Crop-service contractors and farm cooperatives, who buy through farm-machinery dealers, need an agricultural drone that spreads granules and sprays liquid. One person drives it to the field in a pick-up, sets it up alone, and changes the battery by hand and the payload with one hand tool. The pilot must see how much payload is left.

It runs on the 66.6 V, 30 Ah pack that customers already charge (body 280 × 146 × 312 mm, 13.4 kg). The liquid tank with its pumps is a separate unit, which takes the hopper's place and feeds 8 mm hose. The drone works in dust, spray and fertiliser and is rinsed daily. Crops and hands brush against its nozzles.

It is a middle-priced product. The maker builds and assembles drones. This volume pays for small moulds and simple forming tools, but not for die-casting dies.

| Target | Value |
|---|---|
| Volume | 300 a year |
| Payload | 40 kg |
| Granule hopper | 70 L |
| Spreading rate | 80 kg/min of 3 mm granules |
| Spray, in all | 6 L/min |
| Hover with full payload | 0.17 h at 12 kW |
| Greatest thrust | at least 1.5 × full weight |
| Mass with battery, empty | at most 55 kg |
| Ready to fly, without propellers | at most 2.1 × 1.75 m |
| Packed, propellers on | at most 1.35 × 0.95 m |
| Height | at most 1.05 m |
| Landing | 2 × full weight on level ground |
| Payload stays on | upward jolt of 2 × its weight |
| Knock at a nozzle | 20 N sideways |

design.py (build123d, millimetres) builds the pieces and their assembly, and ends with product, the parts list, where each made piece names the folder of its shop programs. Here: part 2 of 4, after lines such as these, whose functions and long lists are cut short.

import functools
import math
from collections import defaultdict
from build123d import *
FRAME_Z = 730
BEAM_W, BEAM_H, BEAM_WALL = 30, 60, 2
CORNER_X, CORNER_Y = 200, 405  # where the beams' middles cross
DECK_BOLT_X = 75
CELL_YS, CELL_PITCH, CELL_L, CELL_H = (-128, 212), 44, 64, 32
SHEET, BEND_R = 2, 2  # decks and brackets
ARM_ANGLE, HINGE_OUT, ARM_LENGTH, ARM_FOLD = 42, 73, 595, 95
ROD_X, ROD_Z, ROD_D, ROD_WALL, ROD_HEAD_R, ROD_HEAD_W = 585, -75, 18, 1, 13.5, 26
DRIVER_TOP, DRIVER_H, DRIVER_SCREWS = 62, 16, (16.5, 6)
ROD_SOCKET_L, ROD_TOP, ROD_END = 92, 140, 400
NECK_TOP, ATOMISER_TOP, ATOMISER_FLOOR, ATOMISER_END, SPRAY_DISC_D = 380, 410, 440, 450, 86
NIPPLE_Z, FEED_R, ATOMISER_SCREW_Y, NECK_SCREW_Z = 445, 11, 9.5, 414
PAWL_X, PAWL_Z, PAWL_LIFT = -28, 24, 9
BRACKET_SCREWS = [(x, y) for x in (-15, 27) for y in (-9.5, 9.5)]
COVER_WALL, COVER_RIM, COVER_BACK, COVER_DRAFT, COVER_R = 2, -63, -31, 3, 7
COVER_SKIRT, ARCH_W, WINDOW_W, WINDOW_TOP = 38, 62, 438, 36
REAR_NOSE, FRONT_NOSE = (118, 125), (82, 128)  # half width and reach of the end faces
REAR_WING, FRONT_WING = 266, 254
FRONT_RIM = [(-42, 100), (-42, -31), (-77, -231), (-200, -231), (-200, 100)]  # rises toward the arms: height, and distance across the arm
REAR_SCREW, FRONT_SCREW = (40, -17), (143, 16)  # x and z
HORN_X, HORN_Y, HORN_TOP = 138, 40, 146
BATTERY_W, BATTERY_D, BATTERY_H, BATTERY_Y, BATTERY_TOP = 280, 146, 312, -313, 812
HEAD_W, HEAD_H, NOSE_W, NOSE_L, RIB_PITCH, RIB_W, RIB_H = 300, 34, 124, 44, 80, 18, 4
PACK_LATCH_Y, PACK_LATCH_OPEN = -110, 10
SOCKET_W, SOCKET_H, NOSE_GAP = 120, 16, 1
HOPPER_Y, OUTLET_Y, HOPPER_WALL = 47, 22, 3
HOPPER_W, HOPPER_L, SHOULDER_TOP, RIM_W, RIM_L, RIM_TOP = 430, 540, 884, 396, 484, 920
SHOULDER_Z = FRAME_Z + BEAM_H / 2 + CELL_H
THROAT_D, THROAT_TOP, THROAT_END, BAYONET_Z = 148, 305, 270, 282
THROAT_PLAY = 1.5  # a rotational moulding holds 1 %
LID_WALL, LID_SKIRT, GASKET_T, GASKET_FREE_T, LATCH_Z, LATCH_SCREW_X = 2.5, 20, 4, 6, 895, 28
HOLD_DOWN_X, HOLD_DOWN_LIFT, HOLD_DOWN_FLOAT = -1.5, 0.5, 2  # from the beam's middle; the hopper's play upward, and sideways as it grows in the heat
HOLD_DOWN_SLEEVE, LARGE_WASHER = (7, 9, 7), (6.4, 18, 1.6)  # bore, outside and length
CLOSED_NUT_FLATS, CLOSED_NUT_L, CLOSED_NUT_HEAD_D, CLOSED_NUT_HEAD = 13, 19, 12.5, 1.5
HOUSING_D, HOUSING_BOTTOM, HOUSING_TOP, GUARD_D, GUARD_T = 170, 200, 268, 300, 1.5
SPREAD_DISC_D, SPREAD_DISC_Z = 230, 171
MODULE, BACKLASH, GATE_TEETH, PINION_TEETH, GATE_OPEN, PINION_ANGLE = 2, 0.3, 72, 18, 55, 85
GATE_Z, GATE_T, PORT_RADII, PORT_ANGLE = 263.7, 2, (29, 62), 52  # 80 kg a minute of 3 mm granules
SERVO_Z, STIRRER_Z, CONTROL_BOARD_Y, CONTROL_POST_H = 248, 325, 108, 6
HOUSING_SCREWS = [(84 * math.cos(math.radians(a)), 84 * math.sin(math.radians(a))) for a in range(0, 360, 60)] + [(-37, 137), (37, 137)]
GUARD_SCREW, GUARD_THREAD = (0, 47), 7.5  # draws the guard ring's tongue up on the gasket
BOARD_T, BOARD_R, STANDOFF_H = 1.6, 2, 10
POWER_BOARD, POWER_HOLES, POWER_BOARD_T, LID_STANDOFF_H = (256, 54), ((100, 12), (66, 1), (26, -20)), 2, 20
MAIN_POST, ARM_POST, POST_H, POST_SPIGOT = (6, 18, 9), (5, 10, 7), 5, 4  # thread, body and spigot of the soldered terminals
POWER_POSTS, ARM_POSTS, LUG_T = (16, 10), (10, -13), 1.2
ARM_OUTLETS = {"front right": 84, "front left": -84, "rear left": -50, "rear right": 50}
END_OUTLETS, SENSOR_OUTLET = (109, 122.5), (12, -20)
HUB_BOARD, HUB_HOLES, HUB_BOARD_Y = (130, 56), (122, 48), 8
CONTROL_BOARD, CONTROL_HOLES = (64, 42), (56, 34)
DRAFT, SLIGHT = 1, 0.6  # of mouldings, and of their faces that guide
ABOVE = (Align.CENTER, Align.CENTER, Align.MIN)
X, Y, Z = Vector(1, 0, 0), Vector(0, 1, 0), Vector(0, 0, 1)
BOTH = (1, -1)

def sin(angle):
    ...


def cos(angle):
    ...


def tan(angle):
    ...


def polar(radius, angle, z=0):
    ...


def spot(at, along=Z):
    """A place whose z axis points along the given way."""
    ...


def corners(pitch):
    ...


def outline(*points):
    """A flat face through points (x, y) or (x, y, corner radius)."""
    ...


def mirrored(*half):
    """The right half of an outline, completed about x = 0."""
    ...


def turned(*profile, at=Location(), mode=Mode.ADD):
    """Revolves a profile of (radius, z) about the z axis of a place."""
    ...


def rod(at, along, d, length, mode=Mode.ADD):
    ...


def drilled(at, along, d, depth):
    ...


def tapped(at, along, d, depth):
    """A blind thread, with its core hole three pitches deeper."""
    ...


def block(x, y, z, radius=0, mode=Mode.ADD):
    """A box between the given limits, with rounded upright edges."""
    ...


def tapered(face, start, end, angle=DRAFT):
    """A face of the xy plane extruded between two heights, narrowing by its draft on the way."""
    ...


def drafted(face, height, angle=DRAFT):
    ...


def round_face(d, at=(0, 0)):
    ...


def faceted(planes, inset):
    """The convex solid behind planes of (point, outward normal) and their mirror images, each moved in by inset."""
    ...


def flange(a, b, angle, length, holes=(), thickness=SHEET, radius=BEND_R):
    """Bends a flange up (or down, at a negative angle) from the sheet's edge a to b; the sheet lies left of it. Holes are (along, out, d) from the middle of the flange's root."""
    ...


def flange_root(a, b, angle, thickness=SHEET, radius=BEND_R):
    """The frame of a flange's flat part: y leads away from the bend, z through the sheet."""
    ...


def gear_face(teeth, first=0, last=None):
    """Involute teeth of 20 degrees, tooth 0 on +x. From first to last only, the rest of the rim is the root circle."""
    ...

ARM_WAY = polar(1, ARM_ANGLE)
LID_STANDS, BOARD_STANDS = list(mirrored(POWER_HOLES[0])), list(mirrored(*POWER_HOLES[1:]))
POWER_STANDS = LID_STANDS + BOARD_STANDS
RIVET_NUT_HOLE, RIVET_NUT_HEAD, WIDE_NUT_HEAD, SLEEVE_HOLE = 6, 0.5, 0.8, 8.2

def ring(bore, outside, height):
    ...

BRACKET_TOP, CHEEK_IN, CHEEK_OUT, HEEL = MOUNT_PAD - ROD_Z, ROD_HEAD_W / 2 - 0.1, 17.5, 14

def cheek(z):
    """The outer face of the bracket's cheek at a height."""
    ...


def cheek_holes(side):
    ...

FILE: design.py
def make_rod_bracket():
    """A channel under the motor. The knuckle's heel stops on its back wall."""
    floor, foot = BRACKET_TOP - 4, -18
    lean = (floor - foot) * tan(SLIGHT)
    with BuildPart() as part:
        side = outline((-36, BRACKET_TOP), (-35, 18, 4), (-14, 6, 6), (-12, foot, 9), (HEEL + 3, foot, 1), (HEEL + 4, floor, 2), (33.8, floor), (34, BRACKET_TOP))
        extrude(Plane.XZ * side, 20, both=True)
        extrude(Plane.YZ * outline(*mirrored((cheek(foot), foot), (CHEEK_OUT, BRACKET_TOP))), 50, both=True, mode=Mode.INTERSECT)
        loft([Pos(0, 0, z) * outline((-50, -CHEEK_IN - k * lean), (HEEL - lean + k * lean, -CHEEK_IN - k * lean), (HEEL - lean + k * lean, CHEEK_IN + k * lean), (-50, CHEEK_IN + k * lean))
              for k, z in enumerate((floor, foot))], ruled=True, mode=Mode.SUBTRACT)
        for x, y in BRACKET_SCREWS:
            drilled((x, y, floor), Z, 3.4, 4)
        turned((0, floor), (3.4, floor), (3.3, BRACKET_TOP), (0, BRACKET_TOP), mode=Mode.SUBTRACT)  # the spring's seat
        for k in BOTH:
            for hole in cheek_holes(k):
                drilled(*hole)
    return part.part


NOTCH_W, NOTCH_DEPTH, TOOTH_DEPTH, TOOTH_WEDGE, PAWL_W, PIVOT_BORE = 6, 3.8, 3.2, 5, 24, 5.05
PAWL_UNDER = ROD_HEAD_R + 0.8
PIVOT_HOLE = ((0, 0, ROD_HEAD_W / 2), -Z, PIVOT_BORE, ROD_HEAD_W, False)


def tooth(depth):
    """Four corners above the rod's pivot. Each flank is a self-locking wedge to the line from the pawl's pivot: the spring takes up the play, and no load lifts the pawl."""
    middle, w = ROD_HEAD_R - TOOTH_DEPTH / 2, NOTCH_W / 2
    flank = lambda k, z: (k * w + (z - middle) * ((PAWL_Z - middle) / (k * w - PAWL_X) + k * tan(TOOTH_WEDGE)), z)
    return [flank(-1, PAWL_UNDER), flank(-1, ROD_HEAD_R - depth), flank(1, ROD_HEAD_R - depth), flank(1, PAWL_UNDER)]


def reamed(moulding):
    with BuildPart() as part:
        add(moulding)
        drilled(*PIVOT_HOLE[:4])
    return part.part


def make_rod_pawl():
    return reamed(pawl_as_moulded())


def make_rod_knuckle():
    return reamed(knuckle_as_moulded())


def pawl_as_moulded():
    """Pressing its pad down lifts the tooth out of the knuckle's notch, until the post meets the bracket. Its origin is its own pivot, which runs along z."""
    reach = -PAWL_X
    tip = reach + 9
    post = (BRACKET_TOP - 4 - PAWL_Z - (tip - 0.5) * sin(PAWL_LIFT)) / cos(PAWL_LIFT)
    with BuildPart() as part:
        drafted(outline((-27, 0, 1), (-12, -2.4), (0, -4.5), (18, PAWL_UNDER - PAWL_Z, 4), *((x - PAWL_X, z - PAWL_Z, 0.5) for x, z in tooth(TOOTH_DEPTH)),
                        (tip, -6, 2), (tip, post, 0.5), (tip - 3.5, post, 0.5), (tip - 3.5, 2), (-12, 2), (-27, 3.5, 1)), PAWL_W / 2, SLIGHT)
        add(tapered(outline((5, -3.7, 1), (18.5, -7.1, 1), (31, -7.1, 1), (34.4, -4.8, 1), (34.4, -0.6, 1), (5, -0.6, 1)), PAWL_W / 2, 1.5), mode=Mode.SUBTRACT)
        turned((0, 0), (5.6, 0), (5.4, CHEEK_IN - 0.1), (0, CHEEK_IN - 0.1))
        turned((0, 0), (2.2, 0), (2.35, CHEEK_IN), (0, CHEEK_IN), mode=Mode.SUBTRACT)
        mirror(about=Plane.XY)
        turned((0, 0), (2.2, 0), (2, 5.5), (0, 6), at=spot((reach, 0, 0), Y))  # the spring's peg
    return part.part


DRIVER_HOLES = corners([2 * v for v in DRIVER_SCREWS])
KNUCKLE_HOLES = [((x, -DRIVER_TOP - 1, z), Y, 3.4, 6) for x, z in DRIVER_HOLES]


def knuckle_as_moulded():
    """A notched head on a ribbed stem, with a flange for the driver. The pivot runs along z and the rod hangs toward -y."""
    w, foot = ROD_HEAD_W / 2, -DRIVER_TOP
    with BuildPart() as part:
        with BuildSketch(mode=Mode.PRIVATE) as side:
            Circle(ROD_HEAD_R)
            add(outline((-10, 0), (-10, foot + 2), (10, foot + 2), (10, -26), (HEEL, -20), (HEEL, -8), (8, 0)))
            for angle in (0, 90):  # down and stowed
                add(Rot(0, 0, angle) * outline(*tooth(NOTCH_DEPTH)), mode=Mode.SUBTRACT)
        drafted(side.face(), w, SLIGHT)
        extrude(outline(*mirrored((21, foot, 1), (21, foot + 4, 1))), 20, taper=0.5)
        for top, bottom, right in ((-11, -21, 10.5), (-23.5, -39.5, 7), (-42, -57.5, 7)):
            add(tapered(outline((-7, bottom, 1), (right, bottom, 1), (right, top, 1), (-7, top, 1)), w, 1.5), mode=Mode.SUBTRACT)
        turned((5.6, 1.5), (8.4, 1.5), (8.6, w), (5.4, w), mode=Mode.SUBTRACT)
        add(tapered(round_face(2.8, (9.8, -7.6)), w, 1.5), mode=Mode.SUBTRACT)
        turned((0, 0), (2.2, 0), (2.35, w), (0, w), mode=Mode.SUBTRACT)
        mirror(about=Plane.XY)
        for hole in KNUCKLE_HOLES:
            drilled(*hole)
    return part.part


def make_atomiser_driver():
    """The atomiser's speed controller, potted in an aluminium ring."""
    with BuildPart() as part:
        turned((0, 0), (20, 0), (21, -1), (21, 1 - DRIVER_H), (20, -DRIVER_H), (0, -DRIVER_H))
        for x, y in DRIVER_HOLES:
            drilled((x, y, 0), -Z, 3.4, DRIVER_H)
    return part.part


SOCKET_TOP = DRIVER_TOP + DRIVER_H
ROD_SOCKET_OUTSIDE = [(10.5, -ROD_SOCKET_L), (11, 0.5 - ROD_SOCKET_L), (11, -7), (13, -5), (21.5, -5), (22, -4.5), (22, 0)]
ROD_SOCKET_BORE = [(ROD_D / 2 + 0.55, -ROD_SOCKET_L), (ROD_D / 2 + 0.05, 0.5 - ROD_SOCKET_L), (ROD_D / 2 + 0.05, SOCKET_TOP - ROD_TOP), (8, SOCKET_TOP - ROD_TOP)]


def make_rod_socket():
    with BuildPart() as part:
        turned(*ROD_SOCKET_OUTSIDE, (8, 0), *ROD_SOCKET_BORE[::-1])
        for x, y in DRIVER_HOLES:
            drilled((x, y, 0), -Z, 3, 5)
    return part.part


def make_rod_tube():
    return ring(ROD_D - 2 * ROD_WALL, ROD_D, ROD_END - ROD_TOP)


NECK_L = ATOMISER_TOP - NECK_TOP
NECK_CONE = [(11, NECK_L), (11.5, NECK_L - 0.5), (11.5, 20), (20, 6), (20, 0)]
NECK_SPIGOT = [(15.45, -8), (15.95, -7.5), (15.95, 0), (20, 0)]
NECK_BORE = [(ROD_D / 2 + 0.55, NECK_L), (ROD_D / 2 + 0.05, NECK_L - 0.5), (ROD_D / 2 + 0.05, ATOMISER_TOP - ROD_END), (8, ATOMISER_TOP - ROD_END)]


def make_atomiser_neck():
    """Its origin is the shoulder on the housing's rim."""
    with BuildPart() as part:
        turned(*NECK_CONE, *NECK_SPIGOT[-2::-1], (8, -8), *NECK_BORE[::-1])
        drilled((0, -20, ATOMISER_TOP - NECK_SCREW_Z), Y, 3, 40)
    return part.part


ATOMISER_R, HOUSING_L, FIN_GROOVES, FIN_GROOVE = 21, ATOMISER_END - ATOMISER_TOP, [-9 - 3.5 * k for k in range(6)], (2, 18)
ATOMISER_BORE = [(16.5, 0), (16, -0.5), (16, ATOMISER_TOP - ATOMISER_FLOOR), (4, ATOMISER_TOP - ATOMISER_FLOOR)]
ATOMISER_HOLES = [
    *(((0, k * ATOMISER_R, ATOMISER_TOP - NECK_SCREW_Z), Y * -k, 3.4, 7, False) for k in BOTH),
    *(((0, k * ATOMISER_SCREW_Y, -HOUSING_L), Z, 3.4, 12, False) for k in BOTH),
    ((FEED_R, 0, -HOUSING_L), Z, 3, ATOMISER_END - NIPPLE_Z, False),
    ((ATOMISER_R, 0, ATOMISER_TOP - NIPPLE_Z), -X, 5, ATOMISER_R - FEED_R, True),
]


def make_atomiser_housing():
    """A finned cup for the motor. Liquid enters at its side and drops through the floor onto the disc."""
    r, (width, root) = ATOMISER_R, FIN_GROOVE
    fins = [p for z in FIN_GROOVES for p in ((r, z), (root, z), (root, z - width), (r, z - width))]
    with BuildPart() as part:
        turned((r - 0.5, 0), (r, -0.5), *fins, (r, -HOUSING_L), (4, -HOUSING_L), *ATOMISER_BORE[::-1])
        for *hole, threaded in ATOMISER_HOLES:
            (tapped if threaded else drilled)(*hole)
    return part.part


ATOMISER_MOTOR_D, ATOMISER_MOTOR_L = 31, 21


def make_atomiser_motor():
    """Its face lies on z = 0 and its shaft points down."""
    r, top = ATOMISER_MOTOR_D / 2, ATOMISER_MOTOR_L
    with BuildPart() as part:
        turned((3.1, 0), (r, 0), (r, top - 1), (r - 1, top), (0, top), (0, 18), (3.1, 18))
        for k in BOTH:
            drilled((0, k * ATOMISER_SCREW_Y, 0), Z, 3, 6)
    return part.part


DISC_SEAT, DISC_FLAT = 15, 1.5  # the shaft's shoulder below the atomiser motor's face, and its driving flat off the axis


def make_atomiser_shaft():
    with BuildPart() as part:
        turned((0, 17.9), (3, 17.9), (3, -DISC_SEAT), (2, -DISC_SEAT), (2, -DISC_SEAT - 13), (0, -DISC_SEAT - 13))
        block((-2, 2), (DISC_FLAT, 3), (-DISC_SEAT, -DISC_SEAT - 13), mode=Mode.SUBTRACT)
    return part.part


def make_spray_disc():
    """A shallow cone whose ribs fling the liquid off its rim."""
    r = SPRAY_DISC_D / 2
    with BuildPart() as part:
        turned((2.1, 0), (5, 0), (5.3, -3), (16, -3), (r - 0.1, -12), (r, -14.5), (15.6, -5.5), (2.1, -5.5))
        block((-2, 2), (DISC_FLAT + 0.1, 3), (-5.5, 0))
        rib = Solid.extrude(Plane.XZ.offset(-0.6) * outline((17, -4), (17, -2), (r - 1, -10.2), (r - 1, -12.5)), (0, -1.2, 0))
        with PolarLocations(0, 24):
            add(rib)
    return part.part


NIPPLE_OUT, NIPPLE_UP = 8, 16


def make_hose_nipple():
    """An M5 elbow: the thread points to -x, the barb up."""
    with BuildPart() as part:
        rod((-5, 0, 0), X, 5, 5)
        block((0, 12), (-4, 4), (-4, 4), 1)
        turned((0, 4), (2.6, 4), (2.6, 11), (3.1, 11), (2.4, NIPPLE_UP), (0, NIPPLE_UP), at=Pos(NIPPLE_OUT, 0, 0))
        drilled((-5, 0, 0), X, 3, 5 + NIPPLE_OUT)
        drilled((NIPPLE_OUT, 0, -2), Z, 3.4, 20)
    return part.part


# ---------------------------------------------------------------- covers, about the middle of their cross beam, with y outward

SKIRT_POINT = Vector(CORNER_X, 0, COVER_RIM) + ARM_WAY * COVER_SKIRT
SKIRT_CORNER = SKIRT_POINT + polar(42, ARM_ANGLE + 90)
BATTERY_RECESS, BATTERY_NOTCH, NOTCH_WINDOW_W = (152, -15), (104, 46), 324


def upright(point, angle):
    """A drafted wall through a point of the rim, facing the given way in plan."""
    return (*tuple(point)[:2], COVER_RIM), (cos(angle), sin(angle), tan(COVER_DRAFT))


def facet(a, b, c):
    normal = (Vector(b) - Vector(a)).cross(Vector(c) - Vector(a))
    return a, tuple(normal if normal.Z > 0 else -normal)


def cheek_angle(nose):
    """The way in which the wall between a cover's end face and its arm faces."""
    return math.degrees(math.atan2(SKIRT_CORNER.X - nose[0], nose[1] - SKIRT_CORNER.Y))


def cover_walls(nose, wing):
    return [upright(nose, 90), upright(nose, cheek_angle(nose)), upright(SKIRT_POINT, ARM_ANGLE), upright((wing, 0), 0), upright((0, COVER_BACK), -90)]


def rounded_hull(inset, *lobes):
    """Convex lobes with rounded edges, joined and cut off a little below the rim."""
    solids = [faceted(planes, COVER_R).offset_3d([], COVER_R - inset, kind=Kind.ARC) for planes in lobes]
    whole = solids[0].fuse(*solids[1:]).clean() if solids[1:] else solids[0]
    return whole.split(Plane.XY.offset(COVER_RIM - 10), Keep.TOP)


@functools.cache
def rear_cover_body(inset):
    walls = cover_walls(REAR_NOSE, REAR_WING)
    hood = [facet((0, 118, 56), (100, 118, 56), (0, -10, 99)), facet((114, 118, 56), (112, -10, 99), (185, 10, 52))]
    wings = [facet((114, 118, 51), (185, 10, 54), (250, -10, 45)), ((0, 0, 52), (0, 0, 1))]
    (w, back), (n, deep) = BATTERY_RECESS, BATTERY_NOTCH
    with BuildPart() as part:
        add(rounded_hull(inset, walls + hood, walls + wings))
        recess = []
        for z in (COVER_RIM - 11, 110):
            g = inset + (z - WINDOW_TOP) * tan(COVER_DRAFT)
            recess.append(Pos(0, 0, z) * outline(*mirrored((w + g, -60), (w + g, back + g, 8 + g), (n + g, back + g, 12 - g), (n + g, deep + g, 40 + g))))
        walls = loft(recess, ruled=True, mode=Mode.SUBTRACT)
        brim = [edge for edge in part.edges() if min(v.Z for v in edge.vertices()) > COVER_RIM or max(v.Y for v in edge.vertices()) < back - 10]
        fillet([edge for edge in brim if walls.distance_to(edge @ 0.5) < 0.01], COVER_WALL + 1 - inset)
    return part.part


@functools.cache
def front_cover_body(inset):
    roof = [facet((0, 120, 84), (60, 120, 84), (0, 40, 112)), facet((0, 40, 112), (60, 40, 112), (0, -25, 118)),
            facet((66, 120, 84), (50, 40, 112), (200, 50, 66)), facet((50, 40, 112), (50, -25, 118), (250, -10, 62))]
    with BuildPart() as part:
        add(rounded_hull(inset, cover_walls(FRONT_NOSE, FRONT_WING) + roof))
        for k in BOTH:  # the horns over the two RTK aerials
            turned((0, 60), (31 - inset, 60), (17 - inset, HORN_TOP - inset, COVER_R - inset), (0, HORN_TOP - inset), at=Pos(k * HORN_X, HORN_Y, 0))
        fillet([edge for horn in part.faces().filter_by(GeomType.CONE) for edge in horn.edges() if edge.bounding_box().max.Z < HORN_TOP - 20], 8 + inset)
    return part.part


def cover_screws(nose, angle, screw):
    """The places of a cover's two screws on its outer face, with z pointing out."""
    point, normal = (Vector(v) for v in upright(nose, angle))
    x, z = screw
    y = point.Y - ((x - point.X) * normal.X + (z - point.Z) * normal.Z) / normal.Y
    return [Plane(origin=(k * x, y, z), z_dir=(k * normal.X, normal.Y, normal.Z)) for k in BOTH]


REAR_COVER_SCREWS, FRONT_COVER_SCREWS = cover_screws(REAR_NOSE, 90, REAR_SCREW), cover_screws(FRONT_NOSE, cheek_angle(FRONT_NOSE), FRONT_SCREW)
REAR_COVER_MIDDLE = REAR_COVER_SCREWS[0].shift_origin(REAR_COVER_SCREWS[0].origin - X * REAR_SCREW[0])
REAR_COVER_HOLES, FRONT_COVER_HOLES = [*((seat, 4.5) for seat in REAR_COVER_SCREWS), (REAR_COVER_MIDDLE, 3)], [(seat, 4.5) for seat in FRONT_COVER_SCREWS]
ARCH_DEPTH, WINDOW_DEPTH, TRIM_R = -9, -12, 10.5


def cover(body, holes, windows, rim=()):
    """The formed shell, trimmed for the frame and the two arms."""
    outside, inside = body(0), body(COVER_WALL)
    with BuildPart() as part:
        add(outside)
        add(inside, mode=Mode.SUBTRACT)
        split(bisect_by=Plane.XY.offset(COVER_RIM))
        for width, depth in windows:
            extrude(Plane.XZ.offset(60) * outline(*mirrored((width / 2, COVER_RIM - 20), (width / 2, WINDOW_TOP, TRIM_R))), 60 + depth, dir=Y, mode=Mode.SUBTRACT)
        for k in BOTH:
            way = Vector(k * ARM_WAY.X, ARM_WAY.Y)
            with BuildSketch(Plane(origin=X * k * CORNER_X + way * ARCH_DEPTH, x_dir=Z, z_dir=way)):
                SlotCenterPoint((-50, 0), (0, 0), ARCH_W)
                if rim:
                    add(outline(*((z, k * across) for z, across in rim)))
            extrude(amount=60, mode=Mode.SUBTRACT)
        for seat, d in holes:
            drilled(seat.origin + seat.z_dir, -seat.z_dir, d, 5)
    return part.part


REAR_WINDOWS, FRONT_WINDOWS = [(WINDOW_W, WINDOW_DEPTH), (NOTCH_WINDOW_W, BATTERY_NOTCH[1] + 4)], [(WINDOW_W, WINDOW_DEPTH)]


def make_rear_cover():
    return cover(rear_cover_body, REAR_COVER_HOLES, REAR_WINDOWS)


def make_front_cover():
    return cover(front_cover_body, FRONT_COVER_HOLES, FRONT_WINDOWS, FRONT_RIM)


# ---------------------------------------------------------------- hopper, about its middle, at its true height

MOUTH, WAIST = (RIM_W - 44, RIM_L - 44, 50), (338, 486, 60)
OUTLET_D, RIM_R, HOPPER_PLAY = 126, 72, 3
# Two swellings locate it. One lies between the side beams and brings the wall up beside the load cells' pads, one between the load cells: underside, width and length
BOLSTERS = [(FRAME_Z + 8, 2 * (CORNER_X - HOPPER_PLAY) - BEAM_W, 400), (SHOULDER_Z - 28, 2 * CORNER_X + 4, CELL_YS[1] - CELL_YS[0] - CELL_L - 2 * HOPPER_PLAY)]
BAYONET_ANGLES, SPARE_NUT_X = (30, 150, 270), 115
HOPPER_HOLES = [*((polar(THROAT_D / 2, a, BAYONET_Z) + Y * (OUTLET_Y - HOPPER_Y), polar(-1, a), 6, 6, False) for a in BAYONET_ANGLES),
                *(((i * LATCH_SCREW_X, k * RIM_L / 2, LATCH_Z), Y * -k, 6, 6, False) for i in BOTH for k in BOTH),
                *(((i * SPARE_NUT_X, RIM_L / 2, LATCH_Z), -Y, 6, 6, False) for i in BOTH)]
HOLD_DOWN_NUTS = [spot((k * (CORNER_X + HOLD_DOWN_X), y - HOPPER_Y, SHOULDER_Z), -Z) * Rot(0, 0, 30) for k in BOTH for y in CELL_YS]


@functools.cache
def hopper_body(inset):
    def level(z, w, length, r, y=0, less=inset):
        return Pos(0, y, z) * outline(*mirrored((w / 2 - less, less - length / 2, r - less), (w / 2 - less, length / 2 - less, r - less)))

    shift, lift = OUTLET_Y - HOPPER_Y, inset * 0.45
    with BuildPart() as waist:
        extrude(level(FRAME_Z, *WAIST), SHOULDER_Z + 10 - FRAME_Z)
        for (z, w, length), blend in zip(BOLSTERS[::-1], (4, 2)):
            bolster = Solid.extrude(level(z + inset, w, length, 8, sum(CELL_YS) / 2 - HOPPER_Y), Z * (SHOULDER_Z + 10 - z - inset))
            before, bolster = waist.part, bolster.fillet(6 - inset, bolster.edges().group_by(Axis.Z)[0])
            add(bolster)
            fillet(new_edges(before, bolster, combined=waist.part), blend + inset)
    with BuildPart() as part:
        extrude(level(SHOULDER_Z + inset, HOPPER_W, HOPPER_L, 85), SHOULDER_TOP - SHOULDER_Z - 2 * inset)
        fillet(part.edges().group_by(Axis.Z)[-1], 16 - inset)
        fillet(part.edges().group_by(Axis.Z)[0], 9 - inset)
        extrude(level(SHOULDER_TOP - 10, RIM_W, RIM_L, RIM_R), RIM_TOP - SHOULDER_TOP + 10 - inset)
        fillet(part.edges().group_by(Axis.Z)[-1], 6 - inset)
        loft([level(THROAT_TOP + inset, 170, 170, 80, shift, 0.4 * inset), level(390 + lift, 296, 410, 75), level(406 + lift / 2, 314, 438, 72), level(428, 322, 452, 70), level(FRAME_Z, *WAIST)], ruled=True)
        add(waist.part)
        turned((0, THROAT_END + inset), (THROAT_D / 2 - inset, THROAT_END + inset, 6 - inset), (THROAT_D / 2 - inset, THROAT_TOP + 10), (0, THROAT_TOP + 10), at=Pos(0, shift, 0))
        fillet([edge for ledge in part.faces().filter_by(Plane.XY) for root in ledge.inner_wires() for edge in root.edges()], 3 + inset)
    return part.part


def make_hopper():
    """Seventy litres fill it to a hand's breadth below the rim."""
    outside, inside = hopper_body(0), hopper_body(HOPPER_WALL)
    nut = Solid.extrude(Pos(0, 0, -CLOSED_NUT_L) * hexagon(CLOSED_NUT_FLATS), Z * (CLOSED_NUT_L + 1))
    r, top = CLOSED_NUT_FLATS / 2 + HOPPER_WALL, -CLOSED_NUT_L - HOPPER_WALL
    with BuildPart() as part:
        add(outside)
        add(inside, mode=Mode.SUBTRACT)
        with BuildSketch(Plane.XY.offset(RIM_TOP)):
            RectangleRounded(*MOUTH)
        extrude(amount=-5, mode=Mode.SUBTRACT)
        drilled((0, OUTLET_Y - HOPPER_Y, THROAT_END), Z, OUTLET_D, 5)
        for at, along, d, depth, _ in HOPPER_HOLES:
            drilled(Vector(at) - along, along, d, depth)
        for place in HOLD_DOWN_NUTS:  # the wall closes round each nut; drawn before it shrinks into the groove
            turned((0, -1), (r, -1), (r, top, 3), (0, top), at=place)
            add(place * nut, mode=Mode.SUBTRACT)
    return part.part


def make_hold_down_sleeve():
    """Takes the screw's preload, so that neither the hopper's wall nor the load cell is strained"""
    return ring(*HOLD_DOWN_SLEEVE)


LID_UNDER = RIM_TOP + GASKET_T
LID_W, LID_L, LID_TOP = RIM_W + 12, RIM_L + 12, LID_UNDER + LID_WALL


@functools.cache
def lid_body(inset):
    """Its origin is the middle of the skirt's lower edge."""
    with BuildPart() as part:
        with BuildSketch():
            RectangleRounded(LID_W - 2 * inset, LID_L - 2 * inset, RIM_R + 6 - inset)
        extrude(amount=LID_SKIRT - inset, taper=4)
        fillet(part.edges().group_by(Axis.Z)[-1], 8 - inset)
        loft([Pos(0, 0, LID_SKIRT - inset - drop) * outline(*mirrored((135 + g, -165 - g, 45 + g), (135 + g, 165 + g, 45 + g)))
              for drop, g in ((0, 0.4 * inset), (12, 0.4 * inset - 12))], ruled=True, mode=Mode.SUBTRACT)
        fillet(part.faces().filter_by(Plane.XY).sort_by(Axis.Z)[-1].inner_wires()[0].edges(), 8 - inset)
        fillet(part.faces().filter_by(Plane.XY).sort_by(Axis.Z)[-2].edges(), 6 + inset)
    return part.part


def make_hopper_lid():
    outside, inside = lid_body(0), lid_body(LID_WALL)
    with BuildPart() as part:
        add(outside)
        add(inside, mode=Mode.SUBTRACT)
    return part.part


GASKET_EDGES = [(RIM_W - 2 * inset, RIM_L - 2 * inset, RIM_R - inset) for inset in (7, 19)]


def make_lid_gasket():
    with BuildPart() as part:
        with BuildSketch():
            RectangleRounded(*GASKET_EDGES[0])
            RectangleRounded(*GASKET_EDGES[1], mode=Mode.SUBTRACT)
        extrude(amount=GASKET_FREE_T)  # soft foam, 5 kPa when squeezed by this third
    return part.part


FLAP_PIVOT, FLAP_OPEN = 7.5, 120


def make_lid_latch_base():
    """Its back lies on y = 0."""
    with BuildPart() as part:
        block((-36, 36), (0, 3), (-7, 7))
        for k in BOTH:
            block((k * 18.2, k * 22.5), (0, FLAP_PIVOT + 4), (-5, 5))
            drilled((k * LATCH_SCREW_X, 0, 0), Y, 4.5, 3)
        rod((-20, FLAP_PIVOT, 0), X, 3, 40)
    return part.part


def make_lid_latch_flap():
    """Its bead holds the lid down on the gasket, and its ledge stands out for the thumb."""
    top, p = LID_TOP - LATCH_Z, FLAP_PIVOT
    with BuildPart() as part:
        side = outline((p - 4, -4, 3), (p + 4, -4, 3), (p + 3, top + 0.5, 3), (p + 14, top + 0.5, 1), (p + 14, top + 3.5, 1), (-8, top + 3.5, 1), (-8, top + 1), (-6, top, 1), (-4, top, 1),
                       (-2.5, top + 1), (p - 1, top + 1, 1), (p - 1, 10), (p - 4, 4))
        extrude(Plane.YZ * side, 18, both=True)
        drilled((-20, p, 0), X, 3.1, 40)
    return part.part


# ---------------------------------------------------------------- spreader, about its shaft, at its true height

PINION_AT = polar(MODULE * (GATE_TEETH + PINION_TEETH) / 2, PINION_ANGLE)
SERVO_HOLES = [(x, y) for x in (-34.85, 14.65) for y in (-5, 5)]  # standard servo, 49.5 x 10
DRIVE_HOLES = [tuple(polar(18, a))[:2] for a in (45, 135, 225, 315)]
DRIVE_FLOOR, REDUCER_D, BOX_W, BOX_END, GLAND_Z = HOUSING_BOTTOM + 4, 42, 78, 139, 232
PORT_PLATE_Z = HOUSING_TOP - GATE_T


HOUSING_WALL, BOSS_D, POD_D, LEDGE_UNDER, SERVO_DECK_T, SERVO_THREAD = 3, 11, 51, GATE_Z - 3, 4, 7.5
SPOKE_W, CHANNEL_END, TUNNEL_START, TUNNEL_TOP, BOX_START, WELL_END, BOX_ROOF = 18, 58, 52, 230, 75, 102, SERVO_Z + 11


def housing_plan(inset=0):
    """A drum and a box, with bosses for the eight through bolts."""
    with BuildSketch() as plan:
        Circle(HOUSING_D / 2 - inset)
        add(outline(*mirrored((BOX_W / 2 - inset, 0), (BOX_W / 2 - inset, BOX_END - inset))))
        with Locations(*HOUSING_SCREWS):
            Circle(BOSS_D / 2 - bool(inset), mode=Mode.SUBTRACT if inset else Mode.ADD)
    return plan.face()


def housing_rooms():
    """What is hollow from below: three chutes, the board's room with its tunnel to the drive, and the bolt holes' lower halves."""
    inside, w = housing_plan(HOUSING_WALL), BOX_W / 2
    with BuildSketch() as chutes:
        add(inside)
        Circle(POD_D / 2 + HOUSING_WALL, mode=Mode.SUBTRACT)
        add(outline(*mirrored((SPOKE_W / 2, 0), (SPOKE_W / 2, BOX_START - 4), (w, BOX_START - 4), (w, BOX_END))), mode=Mode.SUBTRACT)
        with PolarLocations(55, 2, 210, 240):
            Rectangle(70, 2.2, mode=Mode.SUBTRACT)
    box = (inside & outline(*mirrored((w, BOX_START), (w, BOX_END)))).face()
    well = tapered(outline(*mirrored((BOX_W, 0), (BOX_W, WELL_END + HOUSING_WALL))), HOUSING_TOP, SERVO_Z - SERVO_DECK_T, SLIGHT)
    tunnel = [tapered(outline(*mirrored((6, start), (6, end))), HOUSING_BOTTOM, roof, SLIGHT)
              for start, end, roof in ((TUNNEL_START, BOX_START + 2, TUNNEL_TOP), (CHANNEL_END + 2.5, BOX_START - HOUSING_WALL, BOX_ROOF - 2))]
    bosses = [Pos(PINION_AT) * tapered(round_face(6.4, at), SERVO_Z, SERVO_Z - SERVO_THREAD) for at in SERVO_HOLES]
    return [*(tapered(chute, HOUSING_BOTTOM, LEDGE_UNDER, SLIGHT) for chute in chutes.faces()), tapered(box, HOUSING_BOTTOM, BOX_ROOF - HOUSING_WALL, SLIGHT).cut(well, *bosses).fuse(*tunnel),
            *(tapered(round_face(5.2, at), HOUSING_BOTTOM, (HOUSING_BOTTOM + HOUSING_TOP) / 2, SLIGHT) for at in HOUSING_SCREWS)]


GLAND_WAY = Vector(0, cos(SLIGHT), sin(SLIGHT))
GLAND_SEAT = Vector(0, BOX_END - (GLAND_Z - HOUSING_BOTTOM) * tan(SLIGHT), GLAND_Z)
GLAND_HOLE = (GLAND_SEAT, -GLAND_WAY, 12.2, HOUSING_WALL + 1, False)
WELL_DRAIN = ((BOX_W / 2, WELL_END - 8, SERVO_Z + 2.6), -X, 5, HOUSING_WALL + 2, False)

def housing_as_moulded():
    """A drum with the drive's pod on three spokes, a ledge for the gate, and a box at the front. Pod, wide spoke and the box's lower room are one sealed space for drive, leads and board;
    the pinion runs in a drained well above it."""
    low, top, plan, rim, rooms = HOUSING_BOTTOM, HOUSING_TOP, housing_plan(), housing_plan(HOUSING_WALL + 0.5), housing_rooms()
    box, well = ((rim & outline(*mirrored((BOX_W, BOX_START), (BOX_W, end)))).face() for end in (BOX_END, WELL_END))
    pod, pinion = (round_face(POD_D + 1.3) + outline(*mirrored((6.6, 0), (6.6, CHANNEL_END)))).face(), (PINION_AT.X, PINION_AT.Y)
    with BuildPart() as part:
        add(tapered(plan, low, top, SLIGHT))
        add(rooms, mode=Mode.SUBTRACT)
        for face, floor in ((rim, GATE_Z), (box, BOX_ROOF), (well, SERVO_Z), (pod, DRIVE_FLOOR), (round_face(43, pinion), BOX_ROOF), (round_face(OUTLET_D), LEDGE_UNDER)):
            add(tapered(face, top, floor, SLIGHT), mode=Mode.SUBTRACT)
        add(tapered(Pos(PINION_AT - X * 10.1) * outline(*mirrored((20.6, -10.4), (20.6, 10.4))), SERVO_Z, SERVO_Z - SERVO_DECK_T), mode=Mode.SUBTRACT)
        add(tapered(round_face(20.5), DRIVE_FLOOR, low), mode=Mode.SUBTRACT)
        for x, y in DRIVE_HOLES:
            drilled((x, y, low), Z, 4.5, DRIVE_FLOOR - low)
        add(tapered(round_face(6.4, GUARD_SCREW), DRIVE_FLOOR, low + GUARD_THREAD + 2))
        drilled((*GUARD_SCREW, low), Z, 2.3, GUARD_THREAD)
        with BuildSketch(Plane.XY.offset(GATE_Z)):  # pads under the port plate
            with PolarLocations(79, 3, 30):
                Rectangle(7, 3)
        extrude(amount=PORT_PLATE_Z - GATE_Z)
        for x, y in SERVO_HOLES:
            drilled(PINION_AT + Vector(x, y, SERVO_Z), -Z, 2.3, SERVO_THREAD)
        add([tapered(round_face(5.2, at), top, (low + top) / 2, SLIGHT) for at in HOUSING_SCREWS], mode=Mode.SUBTRACT)
    return part.part


def make_spreader_housing():
    moulding = housing_as_moulded()
    with BuildPart() as part:
        add(moulding)
        drilled(GLAND_SEAT + GLAND_WAY * 0.5, *GLAND_HOLE[1:4])
        drilled(*WELL_DRAIN[:4])
    return part.part


def make_pod_lid():
    """Closes the pod and its channel round the drive's reducer"""
    with BuildPart() as part:
        with BuildSketch():
            Circle(POD_D / 2 + HOUSING_WALL)
            add(outline(*mirrored((SPOKE_W / 2, 0), (SPOKE_W / 2, CHANNEL_END + HOUSING_WALL, 2))))
            Circle(REDUCER_D / 2 + 0.15, mode=Mode.SUBTRACT)
        extrude(amount=GATE_T)
    return part.part


COLLAR_R, COLLAR_TOP = THROAT_D / 2 + THROAT_PLAY, BAYONET_Z + 10


def bayonet_windows():
    """The windows under the collar's three hooks."""
    return [Rot(0, 0, angle) * tapered(outline((COLLAR_R - 2, 2.3), (COLLAR_R + 4, 2.3), (COLLAR_R + 4, -9.5), (COLLAR_R - 2, -9.5)), HOUSING_TOP, BAYONET_Z + 2) for angle in BAYONET_ANGLES]


def make_spreader_collar():
    """Closes the housing, and twists onto three screws in the hopper's throat, which then clamp its hooks on their rivet nuts. The disc's reaction drives it shut."""
    r, top, plan, windows = COLLAR_R, HOUSING_TOP, housing_plan(), bayonet_windows()
    with BuildPart() as part:
        extrude(Pos(0, 0, top) * plan, THROAT_END - top)
        turned((r, THROAT_END), (r + 3.25, THROAT_END), (r + 3, COLLAR_TOP), (r + 0.8, COLLAR_TOP), (r + 0.25, COLLAR_TOP - 1.5))
        drilled((0, 0, top), Z, OUTLET_D, 5)
        for x, y in HOUSING_SCREWS:
            drilled((x, y, top), Z, 4.5, 4)
        add(windows, mode=Mode.SUBTRACT)
        for angle in BAYONET_ANGLES:
            add(Rot(0, 0, angle) * tapered(outline((r - 5, -8.5), (r + 5, -8.5), (r + 5, -16), (r - 5, -16)), COLLAR_TOP, THROAT_END), mode=Mode.SUBTRACT)
    return part.part


def ports(first):
    """Three windows between the spokes."""
    inner, outer = PORT_RADII
    faces = []
    for middle in (first, first + 120, first + 240):
        a, b = middle - PORT_ANGLE / 2, middle + PORT_ANGLE / 2
        face = Face(Wire([Edge.make_line(polar(inner, a), polar(outer, a)), Edge.make_three_point_arc(polar(outer, a), polar(outer, middle), polar(outer, b)),
                          Edge.make_line(polar(outer, b), polar(inner, b)), Edge.make_three_point_arc(polar(inner, b), polar(inner, middle), polar(inner, a))]))
        faces.append(face.fillet_2d(2, face.vertices()))
    return faces


def make_port_plate():
    with BuildPart() as part:
        with BuildSketch():
            Circle(HOUSING_D / 2 - HOUSING_WALL - 0.9)
            with Locations(*HOUSING_SCREWS):
                Circle(BOSS_D / 2 - 0.6, mode=Mode.SUBTRACT)
            Circle(12.2, mode=Mode.SUBTRACT)
            add(ports(30), mode=Mode.SUBTRACT)
        extrude(amount=GATE_T)
    return part.part


def make_gate():
    """Drawn shut. Turning it anticlockwise brings its windows under those of the port plate."""
    step = 360 // GATE_TEETH
    with BuildPart() as part:
        extrude(gear_face(GATE_TEETH, (PINION_ANGLE - GATE_OPEN) // step - 2, PINION_ANGLE // step + 2), GATE_T, dir=Z)
        extrude(ports(30 - GATE_OPEN), GATE_T, dir=Z, mode=Mode.SUBTRACT)
        drilled((0, 0, 0), Z, 24.3, GATE_T)
    return part.part


PINION_Z = SERVO_Z + 12
PINION_T = GATE_Z + GATE_T - PINION_Z
SPLINE_TEETH, SPLINE_ROOT, SPLINE_TIP, SPLINE_L, SPLINE_PLAY = 25, 5.4, 5.9, 3.4, 0.04  # standard 25T servo spline


def spline(play=0):
    return [tuple(polar((d + play) / 2, 180 * k / SPLINE_TEETH))[:2] for k, d in enumerate((SPLINE_TIP, SPLINE_ROOT) * SPLINE_TEETH)]


def make_gate_pinion():
    with BuildPart() as part:
        extrude(gear_face(PINION_TEETH), PINION_T, dir=Z)
        extrude(outline(*spline(SPLINE_PLAY)), SPLINE_L, dir=Z, mode=Mode.SUBTRACT)
        drilled((0, 0, 0), Z, 3.4, PINION_T)
    return part.part


def make_gate_servo():
    with BuildPart() as part:
        block((-30.3, 10.1), (-10, 10), (-26.7, 10), 1)
        block((-37.35, 17.15), (-10, 10), (0, 2.5), 1.6)
        rod((0, 0, 10), Z, 13, 1.6)
        drilled((0, 0, 9.6), Z, 6.1, 2)
        for x, y in SERVO_HOLES:
            drilled((x, y, 0), Z, 3.4, 3)  # the bore of its eyelets
    return part.part


def make_servo_output():
    with BuildPart() as part:
        rod((0, 0, 9.6), Z, 6, 2.4)
        extrude(Pos(0, 0, 12) * outline(*spline()), SPLINE_L, dir=Z)
        drilled((0, 0, 15.4), -Z, 3, 4.8)
    return part.part


def make_spreader_drive():
    """Brushless motor below, planetary reducer above; its nose is the gate's journal."""
    with BuildPart() as part:
        turned((6.1, HOUSING_BOTTOM), (10, HOUSING_BOTTOM), (10, DRIVE_FLOOR), (25, DRIVE_FLOOR), (25, 246), (REDUCER_D / 2, 247), (REDUCER_D / 2, GATE_Z - 0.2), (12, GATE_Z - 0.2), (12, 274), (11, 275), (6.1, 275))
        for x, y in DRIVE_HOLES:
            drilled((x, y, DRIVE_FLOOR), Z, 4, 8)
    return part.part


DISC_HUB_H, DISC_FLATS, STIRRER_FLATS = 16, (8, 6.5), (12, 9)  # diameter, and across the two flats
STIRRER_ARM, STIRRER_W, STIRRER_T = 24, 18, 3


def drive_shaft(inner, seat, step, end, flats):
    """A 12 mm shaft that steps down to M8, with two flats from the seat on."""
    with BuildPart() as part:
        turned((0, inner), (6, inner), (6, step), (4, step), (4, end), (0, end))
        for k in BOTH:
            block((-7, 7), (k * flats / 2, k * 7), (seat, end), mode=Mode.SUBTRACT)
    return part.part


def make_disc_shaft():
    seat = SPREAD_DISC_Z + DISC_HUB_H
    return drive_shaft(245, seat, seat, SPREAD_DISC_Z - 11, DISC_FLATS[1])


STIRRER_THREAD = (STIRRER_Z + STIRRER_T - 0.3, STIRRER_Z + 14)


def make_stirrer_shaft():
    return drive_shaft(245.5, STIRRER_Z, *STIRRER_THREAD, STIRRER_FLATS[1])


def flatted_hole(d, flats):
    with BuildSketch() as hole:
        Circle(d / 2 + 0.1)
        Rectangle(2 * d, flats + 0.2, mode=Mode.INTERSECT)
    return hole.sketch


def make_spreading_disc():
    r, hole = SPREAD_DISC_D / 2, flatted_hole(*DISC_FLATS)
    with BuildPart() as part:
        turned((0, 0), (r, 0), (r, 3), (8.5, 3), (7.4, 4), (7, DISC_HUB_H), (0, DISC_HUB_H))
        vane = tapered(outline((22, -11), (r - 2, -11), (r - 2, -8), (22, -8)), 2, 20).split(Plane(origin=(22, 0, 2), z_dir=(-18, 0, 23)), Keep.BOTTOM)
        with PolarLocations(0, 6):
            add(vane)
        extrude(hole, DISC_HUB_H, mode=Mode.SUBTRACT)
    return part.part


STIRRER_BENDS = [(tuple(polar(STIRRER_ARM, a) + polar(STIRRER_W / 2, a - 90))[:2], tuple(polar(STIRRER_ARM, a) + polar(STIRRER_W / 2, a + 90))[:2], -55, 50) for a in (0, 120, 240)]


def stirrer_base():
    hole = flatted_hole(*STIRRER_FLATS)
    with BuildSketch() as base:
        add(outline(*(p for k, (a, b, *_) in enumerate(STIRRER_BENDS) for p in (a, b, (*tuple(polar(STIRRER_W / 2 / sin(60), 120 * k + 60))[:2], 12)))))
        add(hole, mode=Mode.SUBTRACT)
    return base.sketch


def folded(base, bends, thickness=SHEET, radius=BEND_R):
    with BuildPart() as part:
        extrude(base, thickness, dir=Z)
        for bend in bends:
            flange(*bend, thickness=thickness, radius=radius)
    return part.part


def make_stirrer():
    """An umbrella of three arms that keeps the granules from bridging."""
    return folded(stirrer_base(), STIRRER_BENDS, STIRRER_T, STIRRER_T)


CONTROL_POSTS = [(x, CONTROL_BOARD_Y + y) for x, y in corners(CONTROL_HOLES)]
SEAL_T, SEAL_FREE_T, GUARD_BORE = 1.25, 1.5, 140
GUARD_Z = HOUSING_BOTTOM - SEAL_T - GUARD_T


def guard_opening():
    """The granules' way out, less a tongue under the tunnel."""
    return (round_face(GUARD_BORE) - outline(*mirrored((SPOKE_W / 2, GUARD_SCREW[1] - 5, 3), (SPOKE_W / 2, BOX_START)))).face()


def make_housing_gasket():
    plan, opening = housing_plan(), guard_opening()
    with BuildPart() as part:
        with BuildSketch():
            add(plan)
            add(opening, mode=Mode.SUBTRACT)
            with Locations((0, CONTROL_BOARD_Y)):
                RectangleRounded(*CONTROL_BOARD, 4, mode=Mode.SUBTRACT)
            with Locations(*HOUSING_SCREWS):
                Circle(4.5 / 2, mode=Mode.SUBTRACT)
            with Locations(GUARD_SCREW):
                Circle(3.4 / 2, mode=Mode.SUBTRACT)
        extrude(amount=SEAL_FREE_T)
    return part.part


def make_guard_ring():
    """Keeps the granules down, and closes the board's room."""
    opening = guard_opening()
    with BuildPart() as part:
        with BuildSketch():
            Circle(GUARD_D / 2)
            add(opening, mode=Mode.SUBTRACT)
            with Locations(*HOUSING_SCREWS):
                Circle(4.5 / 2, mode=Mode.SUBTRACT)
            with Locations(GUARD_SCREW):
                Circle(3.4 / 2, mode=Mode.SUBTRACT)
            with Locations(*CONTROL_POSTS):
                Circle(4.2 / 2, mode=Mode.SUBTRACT)
        extrude(amount=GUARD_T)
    return part.part


# ---------------------------------------------------------------- battery, about the middle of its top

NOSE_UNDER = FRAME_Z + BEAM_H / 2 + SOCKET_H + NOSE_GAP - BATTERY_TOP
POWER_BOARD_Y = BEAM_W / 2 + RIVET_NUT_HEAD + STANDOFF_H
SOCKET_Y, SOCKET_BACK = -CORNER_Y - BATTERY_Y, POWER_BOARD_Y + POWER_BOARD_T + POST_H


def strap_ends():
    """The strap's hammer heads, which lie under the two blocks of the lid."""
    return [Rot(0, 0, turn) * Solid.extrude(Pos(0, 0, 2) * outline(*mirrored((13, 84), (13, 100), (15, 100), (15, 110))), Z * 5) for turn in (90, 270)]


def make_battery():
    """Its head rests on the two guides, over its centre of mass; its nose floats on the socket's blades and carries nothing."""
    w, d, nose = BATTERY_W / 2, BATTERY_D / 2, -BATTERY_D / 2 - NOSE_L
    with BuildPart() as part:
        block((-HEAD_W / 2, HEAD_W / 2), (-d - 1, d + 1), (-HEAD_H, -20), 14)
        block((-NOSE_W / 2, NOSE_W / 2), (nose, 0), (NOSE_UNDER, -20), 16)
        extrude(Pos(0, 0, -20) * outline(*mirrored((NOSE_W / 2 - 2, nose + 2, 14), (NOSE_W / 2 - 2, 1 - d, 8), (w + 3, 1 - d, 14), (w + 3, d - 1, 14))), 20, dir=Z)
        chamfer(part.edges().group_by(Axis.Z)[-1], 4)
        block((-w, w), (-d, d), (-BATTERY_H, -HEAD_H), 10)
        chamfer(part.edges().group_by(Axis.Z)[0], 4)
        rib = outline(*mirrored((2, 8 - BATTERY_H), (RIB_W / 2, 20 - BATTERY_H), (RIB_W / 2, -HEAD_H)))
        for k in BOTH:
            with Locations((0, k * d, -170)):
                with GridLocations(14, 0, 17, 1):
                    Box(4, 3, 240, mode=Mode.SUBTRACT)
            block((k * 84, k * 120), (-18, 18), (0, 9), 4)
            block((k * 88, k * 116), (-14, 14), (8.4, 9), 1.5, Mode.SUBTRACT)
            for j in BOTH:
                extrude(Pos(k * w, j * RIB_PITCH / 2) * (Plane.YZ * rib), RIB_H, dir=X * k)
                loft([Pos(k * 94, j * 20, z) * outline(*mirrored((half, 0), (half, j * deep))) for z, half, deep in ((0, 22, 13), (6, 10, 3))], ruled=True)  # guards of the strap's blocks
                corner = Vector(k * (w - 12), j * (d - 16))
                drilled(corner, -Z, 11, 7)
                add(Pos(corner - Z * 7) * make_cap_screw(4, 4))
        add(strap_ends(), mode=Mode.SUBTRACT)
        block((-46, 46), (-56, -24), (-0.6, 0), 9, Mode.SUBTRACT)
        for x in range(-36, 20, 12):
            rod((x, -36, -1), Z, 6, 1)
        rod((32, -38, -1), Z, 14, 1.5)
        drafted(outline(*mirrored((46, nose + 6.5, 8), (46, -61, 8))), 6, 35)
        block((-26.5, 26.5), (nose - 3, -76), (-6, 6), 3, Mode.SUBTRACT)
        block((-10.5, 10.5), (nose, SOCKET_Y - 9), (NOSE_UNDER, 0), mode=Mode.SUBTRACT)
        rod((-28, PACK_LATCH_Y, 0), X, 4, 56)
        block((-44.5, 44.5), (SOCKET_Y - 9, SOCKET_Y + 9), (NOSE_UNDER, NOSE_UNDER + 22), mode=Mode.SUBTRACT)
    return part.part


def make_battery_latch():
    """The pack's own sprung paddle, about its pivot. Its hook clicks under the socket's keeper, and pressing the ribbed pad frees it."""
    with BuildPart() as part:
        rod((-26, 0, 0), X, 10.4, 52)
        block((-26, 26), (0, 32), (1, 5), 2)
        add(tapered(outline(*mirrored((20, 8, 3), (20, 29, 3))), 5, 8, 35))
        for y in (14, 18.5, 23):
            block((-14, 14), (y - 1, y + 1), (8, 9), 0.8)
        extrude(Plane.YZ * outline((-5, 0), (-5, -33), (-2, -33), (1, -27), (1, -25.3), (-2, -25.3), (-1, 0)), 10, both=True)
        drilled((-26, 0, 0), X, 4.1, 52)
    return part.part


def make_battery_strap():
    band = lambda low, high, end: Plane.XZ * outline((-end, low), (0, low + 20, 330), (end, low), (end, high), (0, high + 20, 330), (-end, high))
    with BuildPart() as part:
        extrude(band(2, 7, 84), 13, both=True)
        for y in range(-6, 7, 2):
            extrude(Pos(0, y, 0) * band(6.5, 8, 83), 0.5, both=True, mode=Mode.SUBTRACT)
        add(strap_ends())
    return part.part


def make_battery_socket():
    """Stands on the rear cross beam, with y outward: a comb of blades and the latch's keeper above, two M6 terminals behind."""
    with BuildPart() as part:
        block((-DECK_BOLT_X - 10, DECK_BOLT_X + 10), (-14, 15), (0, 5), 4)
        block((-SOCKET_W / 2, SOCKET_W / 2), (-14, SOCKET_BACK), (0, SOCKET_H), 3)
        with Locations((0, 0, SOCKET_H)):
            with GridLocations(7, 0, 13, 1):
                Box(1.6, 15.6, 20, align=ABOVE)
        extrude(Pos(0, SOCKET_Y - PACK_LATCH_Y, SOCKET_H) * (Plane.YZ * outline((-7, 0), (-2, 0), (-2, 11), (1, 11), (1, 13), (-2, 18), (-7, 18))), 8, both=True)
        for k in BOTH:
            drilled((k * DECK_BOLT_X, 0, 0), Z, 5.5, 5)
            drilled((k * POWER_POSTS[0], SOCKET_BACK, SOCKET_H / 2), -Y, 6, 11)
    return part.part


BUS_PITCH, BUS_W, BUS_T = BEAM_H / 2 + SOCKET_H / 2 - POWER_POSTS[1], 20, 3


def make_bus_bar():
    with BuildPart() as part:
        with BuildSketch():
            RectangleRounded(BUS_W, BUS_PITCH + 15, 3)
            with GridLocations(0, BUS_PITCH, 1, 2):
                Circle(6.6 / 2, mode=Mode.SUBTRACT)
        extrude(amount=BUS_T)
    return part.part


BOX_WALL, BOX_PLAY, LEAD_SLOT = 2, 0.3, 7.6
POWER_LID_Y = POWER_BOARD_Y + POWER_BOARD_T + LID_STANDOFF_H + BOX_WALL


def make_power_box():
    """Shuts board and bus bars in against the cross beam, and its hump is the black floor of the rear cover's notch. The leads leave by slots below, which also drain it."""
    w, rim, low, high = POWER_BOARD[0] / 2 + 1 + BOX_WALL, BEAM_W / 2 + BOX_PLAY, BOX_PLAY - BEAM_H / 2, BEAM_H / 2
    (n, deep), roof, t = (size - 1.5 for size in BATTERY_NOTCH), high + SOCKET_H + BOX_PLAY, BOX_WALL
    hump = lambda inset: (outline(*mirrored((n - inset, -40), (n - inset, deep - inset, 38.5 - inset))) & outline(*mirrored((w, rim + inset), (w, deep)))).face()
    slots = [*((x + k * ARM_POSTS[0], LEAD_SLOT, 41 if k else 34) for x in ARM_OUTLETS.values() for k in (-1, 0, 1)),
             *((k * x, width, 38) for k in BOTH for x, width in zip(END_OUTLETS, (11, LEAD_SLOT)))]
    with BuildPart() as part:
        extrude(Pos(0, 0, low) * outline(*mirrored((w, rim), (w, POWER_LID_Y, 5))), high - low, dir=Z)
        extrude(Pos(0, 0, high) * hump(0), roof + t - high, dir=Z)
        extrude(Pos(0, 0, low + t) * outline(*mirrored((w - t, rim), (w - t, POWER_LID_Y - t, 5 - t))), high - low - 2 * t, dir=Z, mode=Mode.SUBTRACT)
        extrude(Pos(0, 0, high - t) * hump(t), roof + t - high, dir=Z, mode=Mode.SUBTRACT)
        block((-SOCKET_W / 2 - BOX_PLAY, SOCKET_W / 2 + BOX_PLAY), (0, rim + t), (0, roof), mode=Mode.SUBTRACT)
        block((-NOSE_W / 2 - 1.5, NOSE_W / 2 + 1.5), (-30, SOCKET_Y + BATTERY_D / 2 + NOSE_L + 1.5), (roof, roof + t), 17.5, Mode.SUBTRACT)
        for x, width, end in slots:
            block((x - width / 2, x + width / 2), (0, end), (low, low + t), 3.5, Mode.SUBTRACT)
        for x, z in mirrored(SENSOR_OUTLET):
            extrude(Plane.XZ * outline((x - 2.5, low), (x + 2.5, low), (x + 2.5, z + 3, 2), (x - 2.5, z + 3, 2)), POWER_LID_Y, dir=Y, mode=Mode.SUBTRACT)
        for x, z in LID_STANDS:
            drilled((x, POWER_LID_Y, z), -Y, 3.4, t)
    return part.part


# ---------------------------------------------------------------- decks and electronics under the covers

LOWER_DECK_Z, UPPER_DECK_Z = -BEAM_H / 2 - SHEET, BEAM_H / 2
RADAR_Y, RADAR_PITCH, RADAR_STANDOFF_H = 100, 50, 25  # the rear one stands above its bracket's flange, and looks through the cover alone
POWER_MODULE_Y, POWER_MODULE_PITCH, FLIGHT_SUPPLY_Y, FLIGHT_SUPPLY_PITCH = 50, 90, 80.5, 48
CAMERA_PITCH, REAR_CAMERA_Y = 20, 87
ARM_CLIP_D, BEAM_CLIP_D, P_CLIP_REACH, P_CLIP_T = 13, 15, 14.5, 1.4
CONTROLLER_Y, CONTROLLER_FEET = 80, (60, 34)
GROMMET_X, GROMMET_Y, GROMMET_HOLE = 54, 52, 22


def cover_tab(screw, deck_z, width, up, holes):
    """The flange of a deck that lies against a cover's wall behind its screw."""
    out = Vector(screw.z_dir.X, screw.z_dir.Y).normalized()
    run, angle = Z.cross(out), 90 + COVER_DRAFT if up else COVER_DRAFT - 90
    trial = Plane(flange_root(tuple(-run)[:2], tuple(run)[:2], angle))
    seat = screw.origin - screw.z_dir * (COVER_WALL + (0 if up else SHEET)) - Z * deck_z
    reach = (seat.Z - trial.origin.Z) / trial.y_dir.Z
    middle = seat - trial.origin - trial.y_dir * reach
    return tuple(middle - run * width / 2)[:2], tuple(middle + run * width / 2)[:2], angle, reach + 8, [(u, reach, 5.4) for u in holes]


REAR_TAB = cover_tab(REAR_COVER_MIDDLE, LOWER_DECK_Z, 100, True, [k * REAR_SCREW[0] for k in BOTH])
FRONT_TABS = [cover_tab(screw, UPPER_DECK_Z, 24, False, [0]) for screw in FRONT_COVER_SCREWS]
CAMERA_DROP = 42
CAMERA_TAB = ((30, 114), (-30, 114), -90, CAMERA_DROP + 8, [(k * CAMERA_PITCH / 2, CAMERA_DROP, 3.4) for k in BOTH])
CLAMP_TAB_X, CLAMP_TAB_W, CLAMP_TAB_Y, CLAMP_DROP = 74, 68, 22, 23
CLAMP_TABS = [((k * CLAMP_TAB_X + CLAMP_TAB_W / 2, CLAMP_TAB_Y), (k * CLAMP_TAB_X - CLAMP_TAB_W / 2, CLAMP_TAB_Y), -90, CLAMP_DROP + 7,
               [(x + k * (P_CLIP_REACH - CLAMP_TAB_X), CLAMP_DROP, 5.4) for x in ARM_OUTLETS.values() if k * x > 0]) for k in BOTH]  # for the clips of the arms' leads


def deck(plan, holes):
    """A sheet's flat part; each hole (x, y, d) has its mirror image."""
    with BuildSketch() as base:
        add(plan)
        for x, y, d in holes:
            with Locations((x, y), (-x, y)):
                Circle(d / 2, mode=Mode.SUBTRACT)
    return base.sketch


def rear_bracket_base():
    a, b = CLAMP_TABS[0][:2]
    plan = outline(*mirrored((85, -14, 3), (a[0], 9, 3), a, b, (b[0], 17, 2.5), (34, 17, 2.5), (34, 92, 4), (50, 104, 3), REAR_TAB[0]))
    return deck(plan, [(DECK_BOLT_X, 0, 5.5), (RADAR_PITCH / 2, RADAR_Y, 3.4), (CAMERA_PITCH / 2, REAR_CAMERA_Y, 3.4)])


def lower_deck_base():
    plan = outline(*mirrored((85, -14, 3), (85, 70, 10), (45, 108, 4), (30, 108, 2), CAMERA_TAB[0]))
    return deck(plan, [(DECK_BOLT_X, 0, 5.5), (RADAR_PITCH / 2, RADAR_Y, 3.4), (POWER_MODULE_PITCH / 2, POWER_MODULE_Y, 3.4), (FLIGHT_SUPPLY_PITCH / 2, FLIGHT_SUPPLY_Y, 3.4)])


def upper_deck_base():
    a, b = (Vector(p) for p in FRONT_TABS[0][:2])
    back = (b - a).normalized().cross(Z) * -8
    plan = outline(*mirrored((104, -20, 3), (104, 20, 4), (160, 20, 4), (160, 58, 4), tuple(a + back)[:2], tuple(a)[:2], tuple(b)[:2], tuple(b + back)[:2], (70, 110, 10)))
    return deck(plan, [(DECK_BOLT_X, 0, 5.5), (HORN_X, HORN_Y, 4.5), (GROMMET_X, GROMMET_Y, GROMMET_HOLE), *((HUB_HOLES[0] / 2, HUB_BOARD_Y + k * HUB_HOLES[1] / 2, 4.2) for k in BOTH),
                       *((CONTROLLER_FEET[0] / 2, CONTROLLER_Y + k * CONTROLLER_FEET[1] / 2, 3.4) for k in BOTH)])


def make_rear_bracket():
    return folded(rear_bracket_base(), [REAR_TAB, *CLAMP_TABS])


def make_lower_deck():
    return folded(lower_deck_base(), [CAMERA_TAB])


def make_upper_deck():
    return folded(upper_deck_base(), FRONT_TABS)


POST_PLAY = 0.2
MAIN_TERMINALS = list(mirrored(POWER_POSTS))  # plus, minus
ARM_TERMINALS = {name: [(x + k * ARM_POSTS[0], ARM_POSTS[1]) for k in BOTH] for name, x in ARM_OUTLETS.items()}
TERMINALS = [*((at, MAIN_POST) for at in MAIN_TERMINALS), *((at, ARM_POST) for both in ARM_TERMINALS.values() for at in both)]


def board(size, holes, thickness=BOARD_T, posts=()):
    with BuildPart() as part:
        with BuildSketch():
            RectangleRounded(*size, BOARD_R)
            with Locations(*holes):
                Circle(3.2 / 2, mode=Mode.SUBTRACT)
            for at, (_, _, spigot) in posts:
                with Locations(at):
                    Circle((spigot + POST_PLAY) / 2, mode=Mode.SUBTRACT)
        extrude(amount=thickness)
    return part.part


def make_power_board():
    return board(POWER_BOARD, POWER_STANDS, POWER_BOARD_T, TERMINALS)


def make_hub_board():
    return board(HUB_BOARD, corners(HUB_HOLES))


def make_spreader_board():
    return board(CONTROL_BOARD, corners(CONTROL_HOLES))


def cased(length, width, height, holes=(), fins=0):
    """A sealed module that stands on z = 0, with tapped M3 holes in its underside."""
    with BuildPart() as part:
        block((-length / 2, length / 2), (-width / 2, width / 2), (0, height), 4)
        chamfer(part.edges().group_by(Axis.Z)[-1], 1.5)
        if fins:
            with Locations((0, 0, height)):
                with GridLocations(7, 0, fins, 1):
                    Box(4, width, 10, mode=Mode.SUBTRACT)
        for x, y in holes:
            drilled((x, y, 0), Z, 3, 8)
    return part.part


def pair(pitch):
    return [(k * pitch / 2, 0) for k in BOTH]


def make_flight_controller():
    return cased(73, 46, 19, corners(CONTROLLER_FEET))


def make_power_module():
    return cased(104, 32, 22, pair(POWER_MODULE_PITCH), fins=13)


def make_flight_supply():
    return cased(60, 20, 16, pair(FLIGHT_SUPPLY_PITCH))


def make_radio():
    return cased(58, 40, 20)


def make_rtk_receiver():
    return cased(44, 40, 14)


def make_obstacle_radar():
    return cased(66, 16, 50, pair(RADAR_PITCH))


def make_terrain_radar():
    """Its two ears share the screws of the power module above the deck."""
    with BuildPart() as part:
        block((-51, 51), (-8, 8), (0, 2), 4)
        block((-32, 32), (-27, 27), (0, 18), 8)
        chamfer(part.edges().group_by(Axis.Z)[-1], 3)
        for x, y in pair(POWER_MODULE_PITCH):
            drilled((x, y, 0), Z, 3.4, 2)
    return part.part


def make_camera():
    """A lens between two lamps, looking along z."""
    with BuildPart() as part:
        block((-45, 45), (-9, 9), (0, 16), 5)
        turned((0, 16), (8, 16), (7, 22), (5, 22), (5, 21), (0, 21.5))
        for k in BOTH:
            turned((0, 16), (7.5, 16), (7, 18), (0, 19), at=Pos(k * 31, 0, 0))
        for x, y in pair(CAMERA_PITCH):
            drilled((x, y, 0), Z, 3, 8)
    return part.part


def make_rtk_aerial():
    with BuildPart() as part:
        turned((0, -6), (2, -6), (2, 0), (12, 0), (11, 46, 4), (0, 46))
    return part.part


HOLD_DOWN_Z = CELL_H - CLOSED_NUT_HEAD - HOLD_DOWN_SLEEVE[2]  # where washer and sleeve meet, above the cell's foot
HOLD_DOWN_SEAT = HOLD_DOWN_Z - LARGE_WASHER[2]
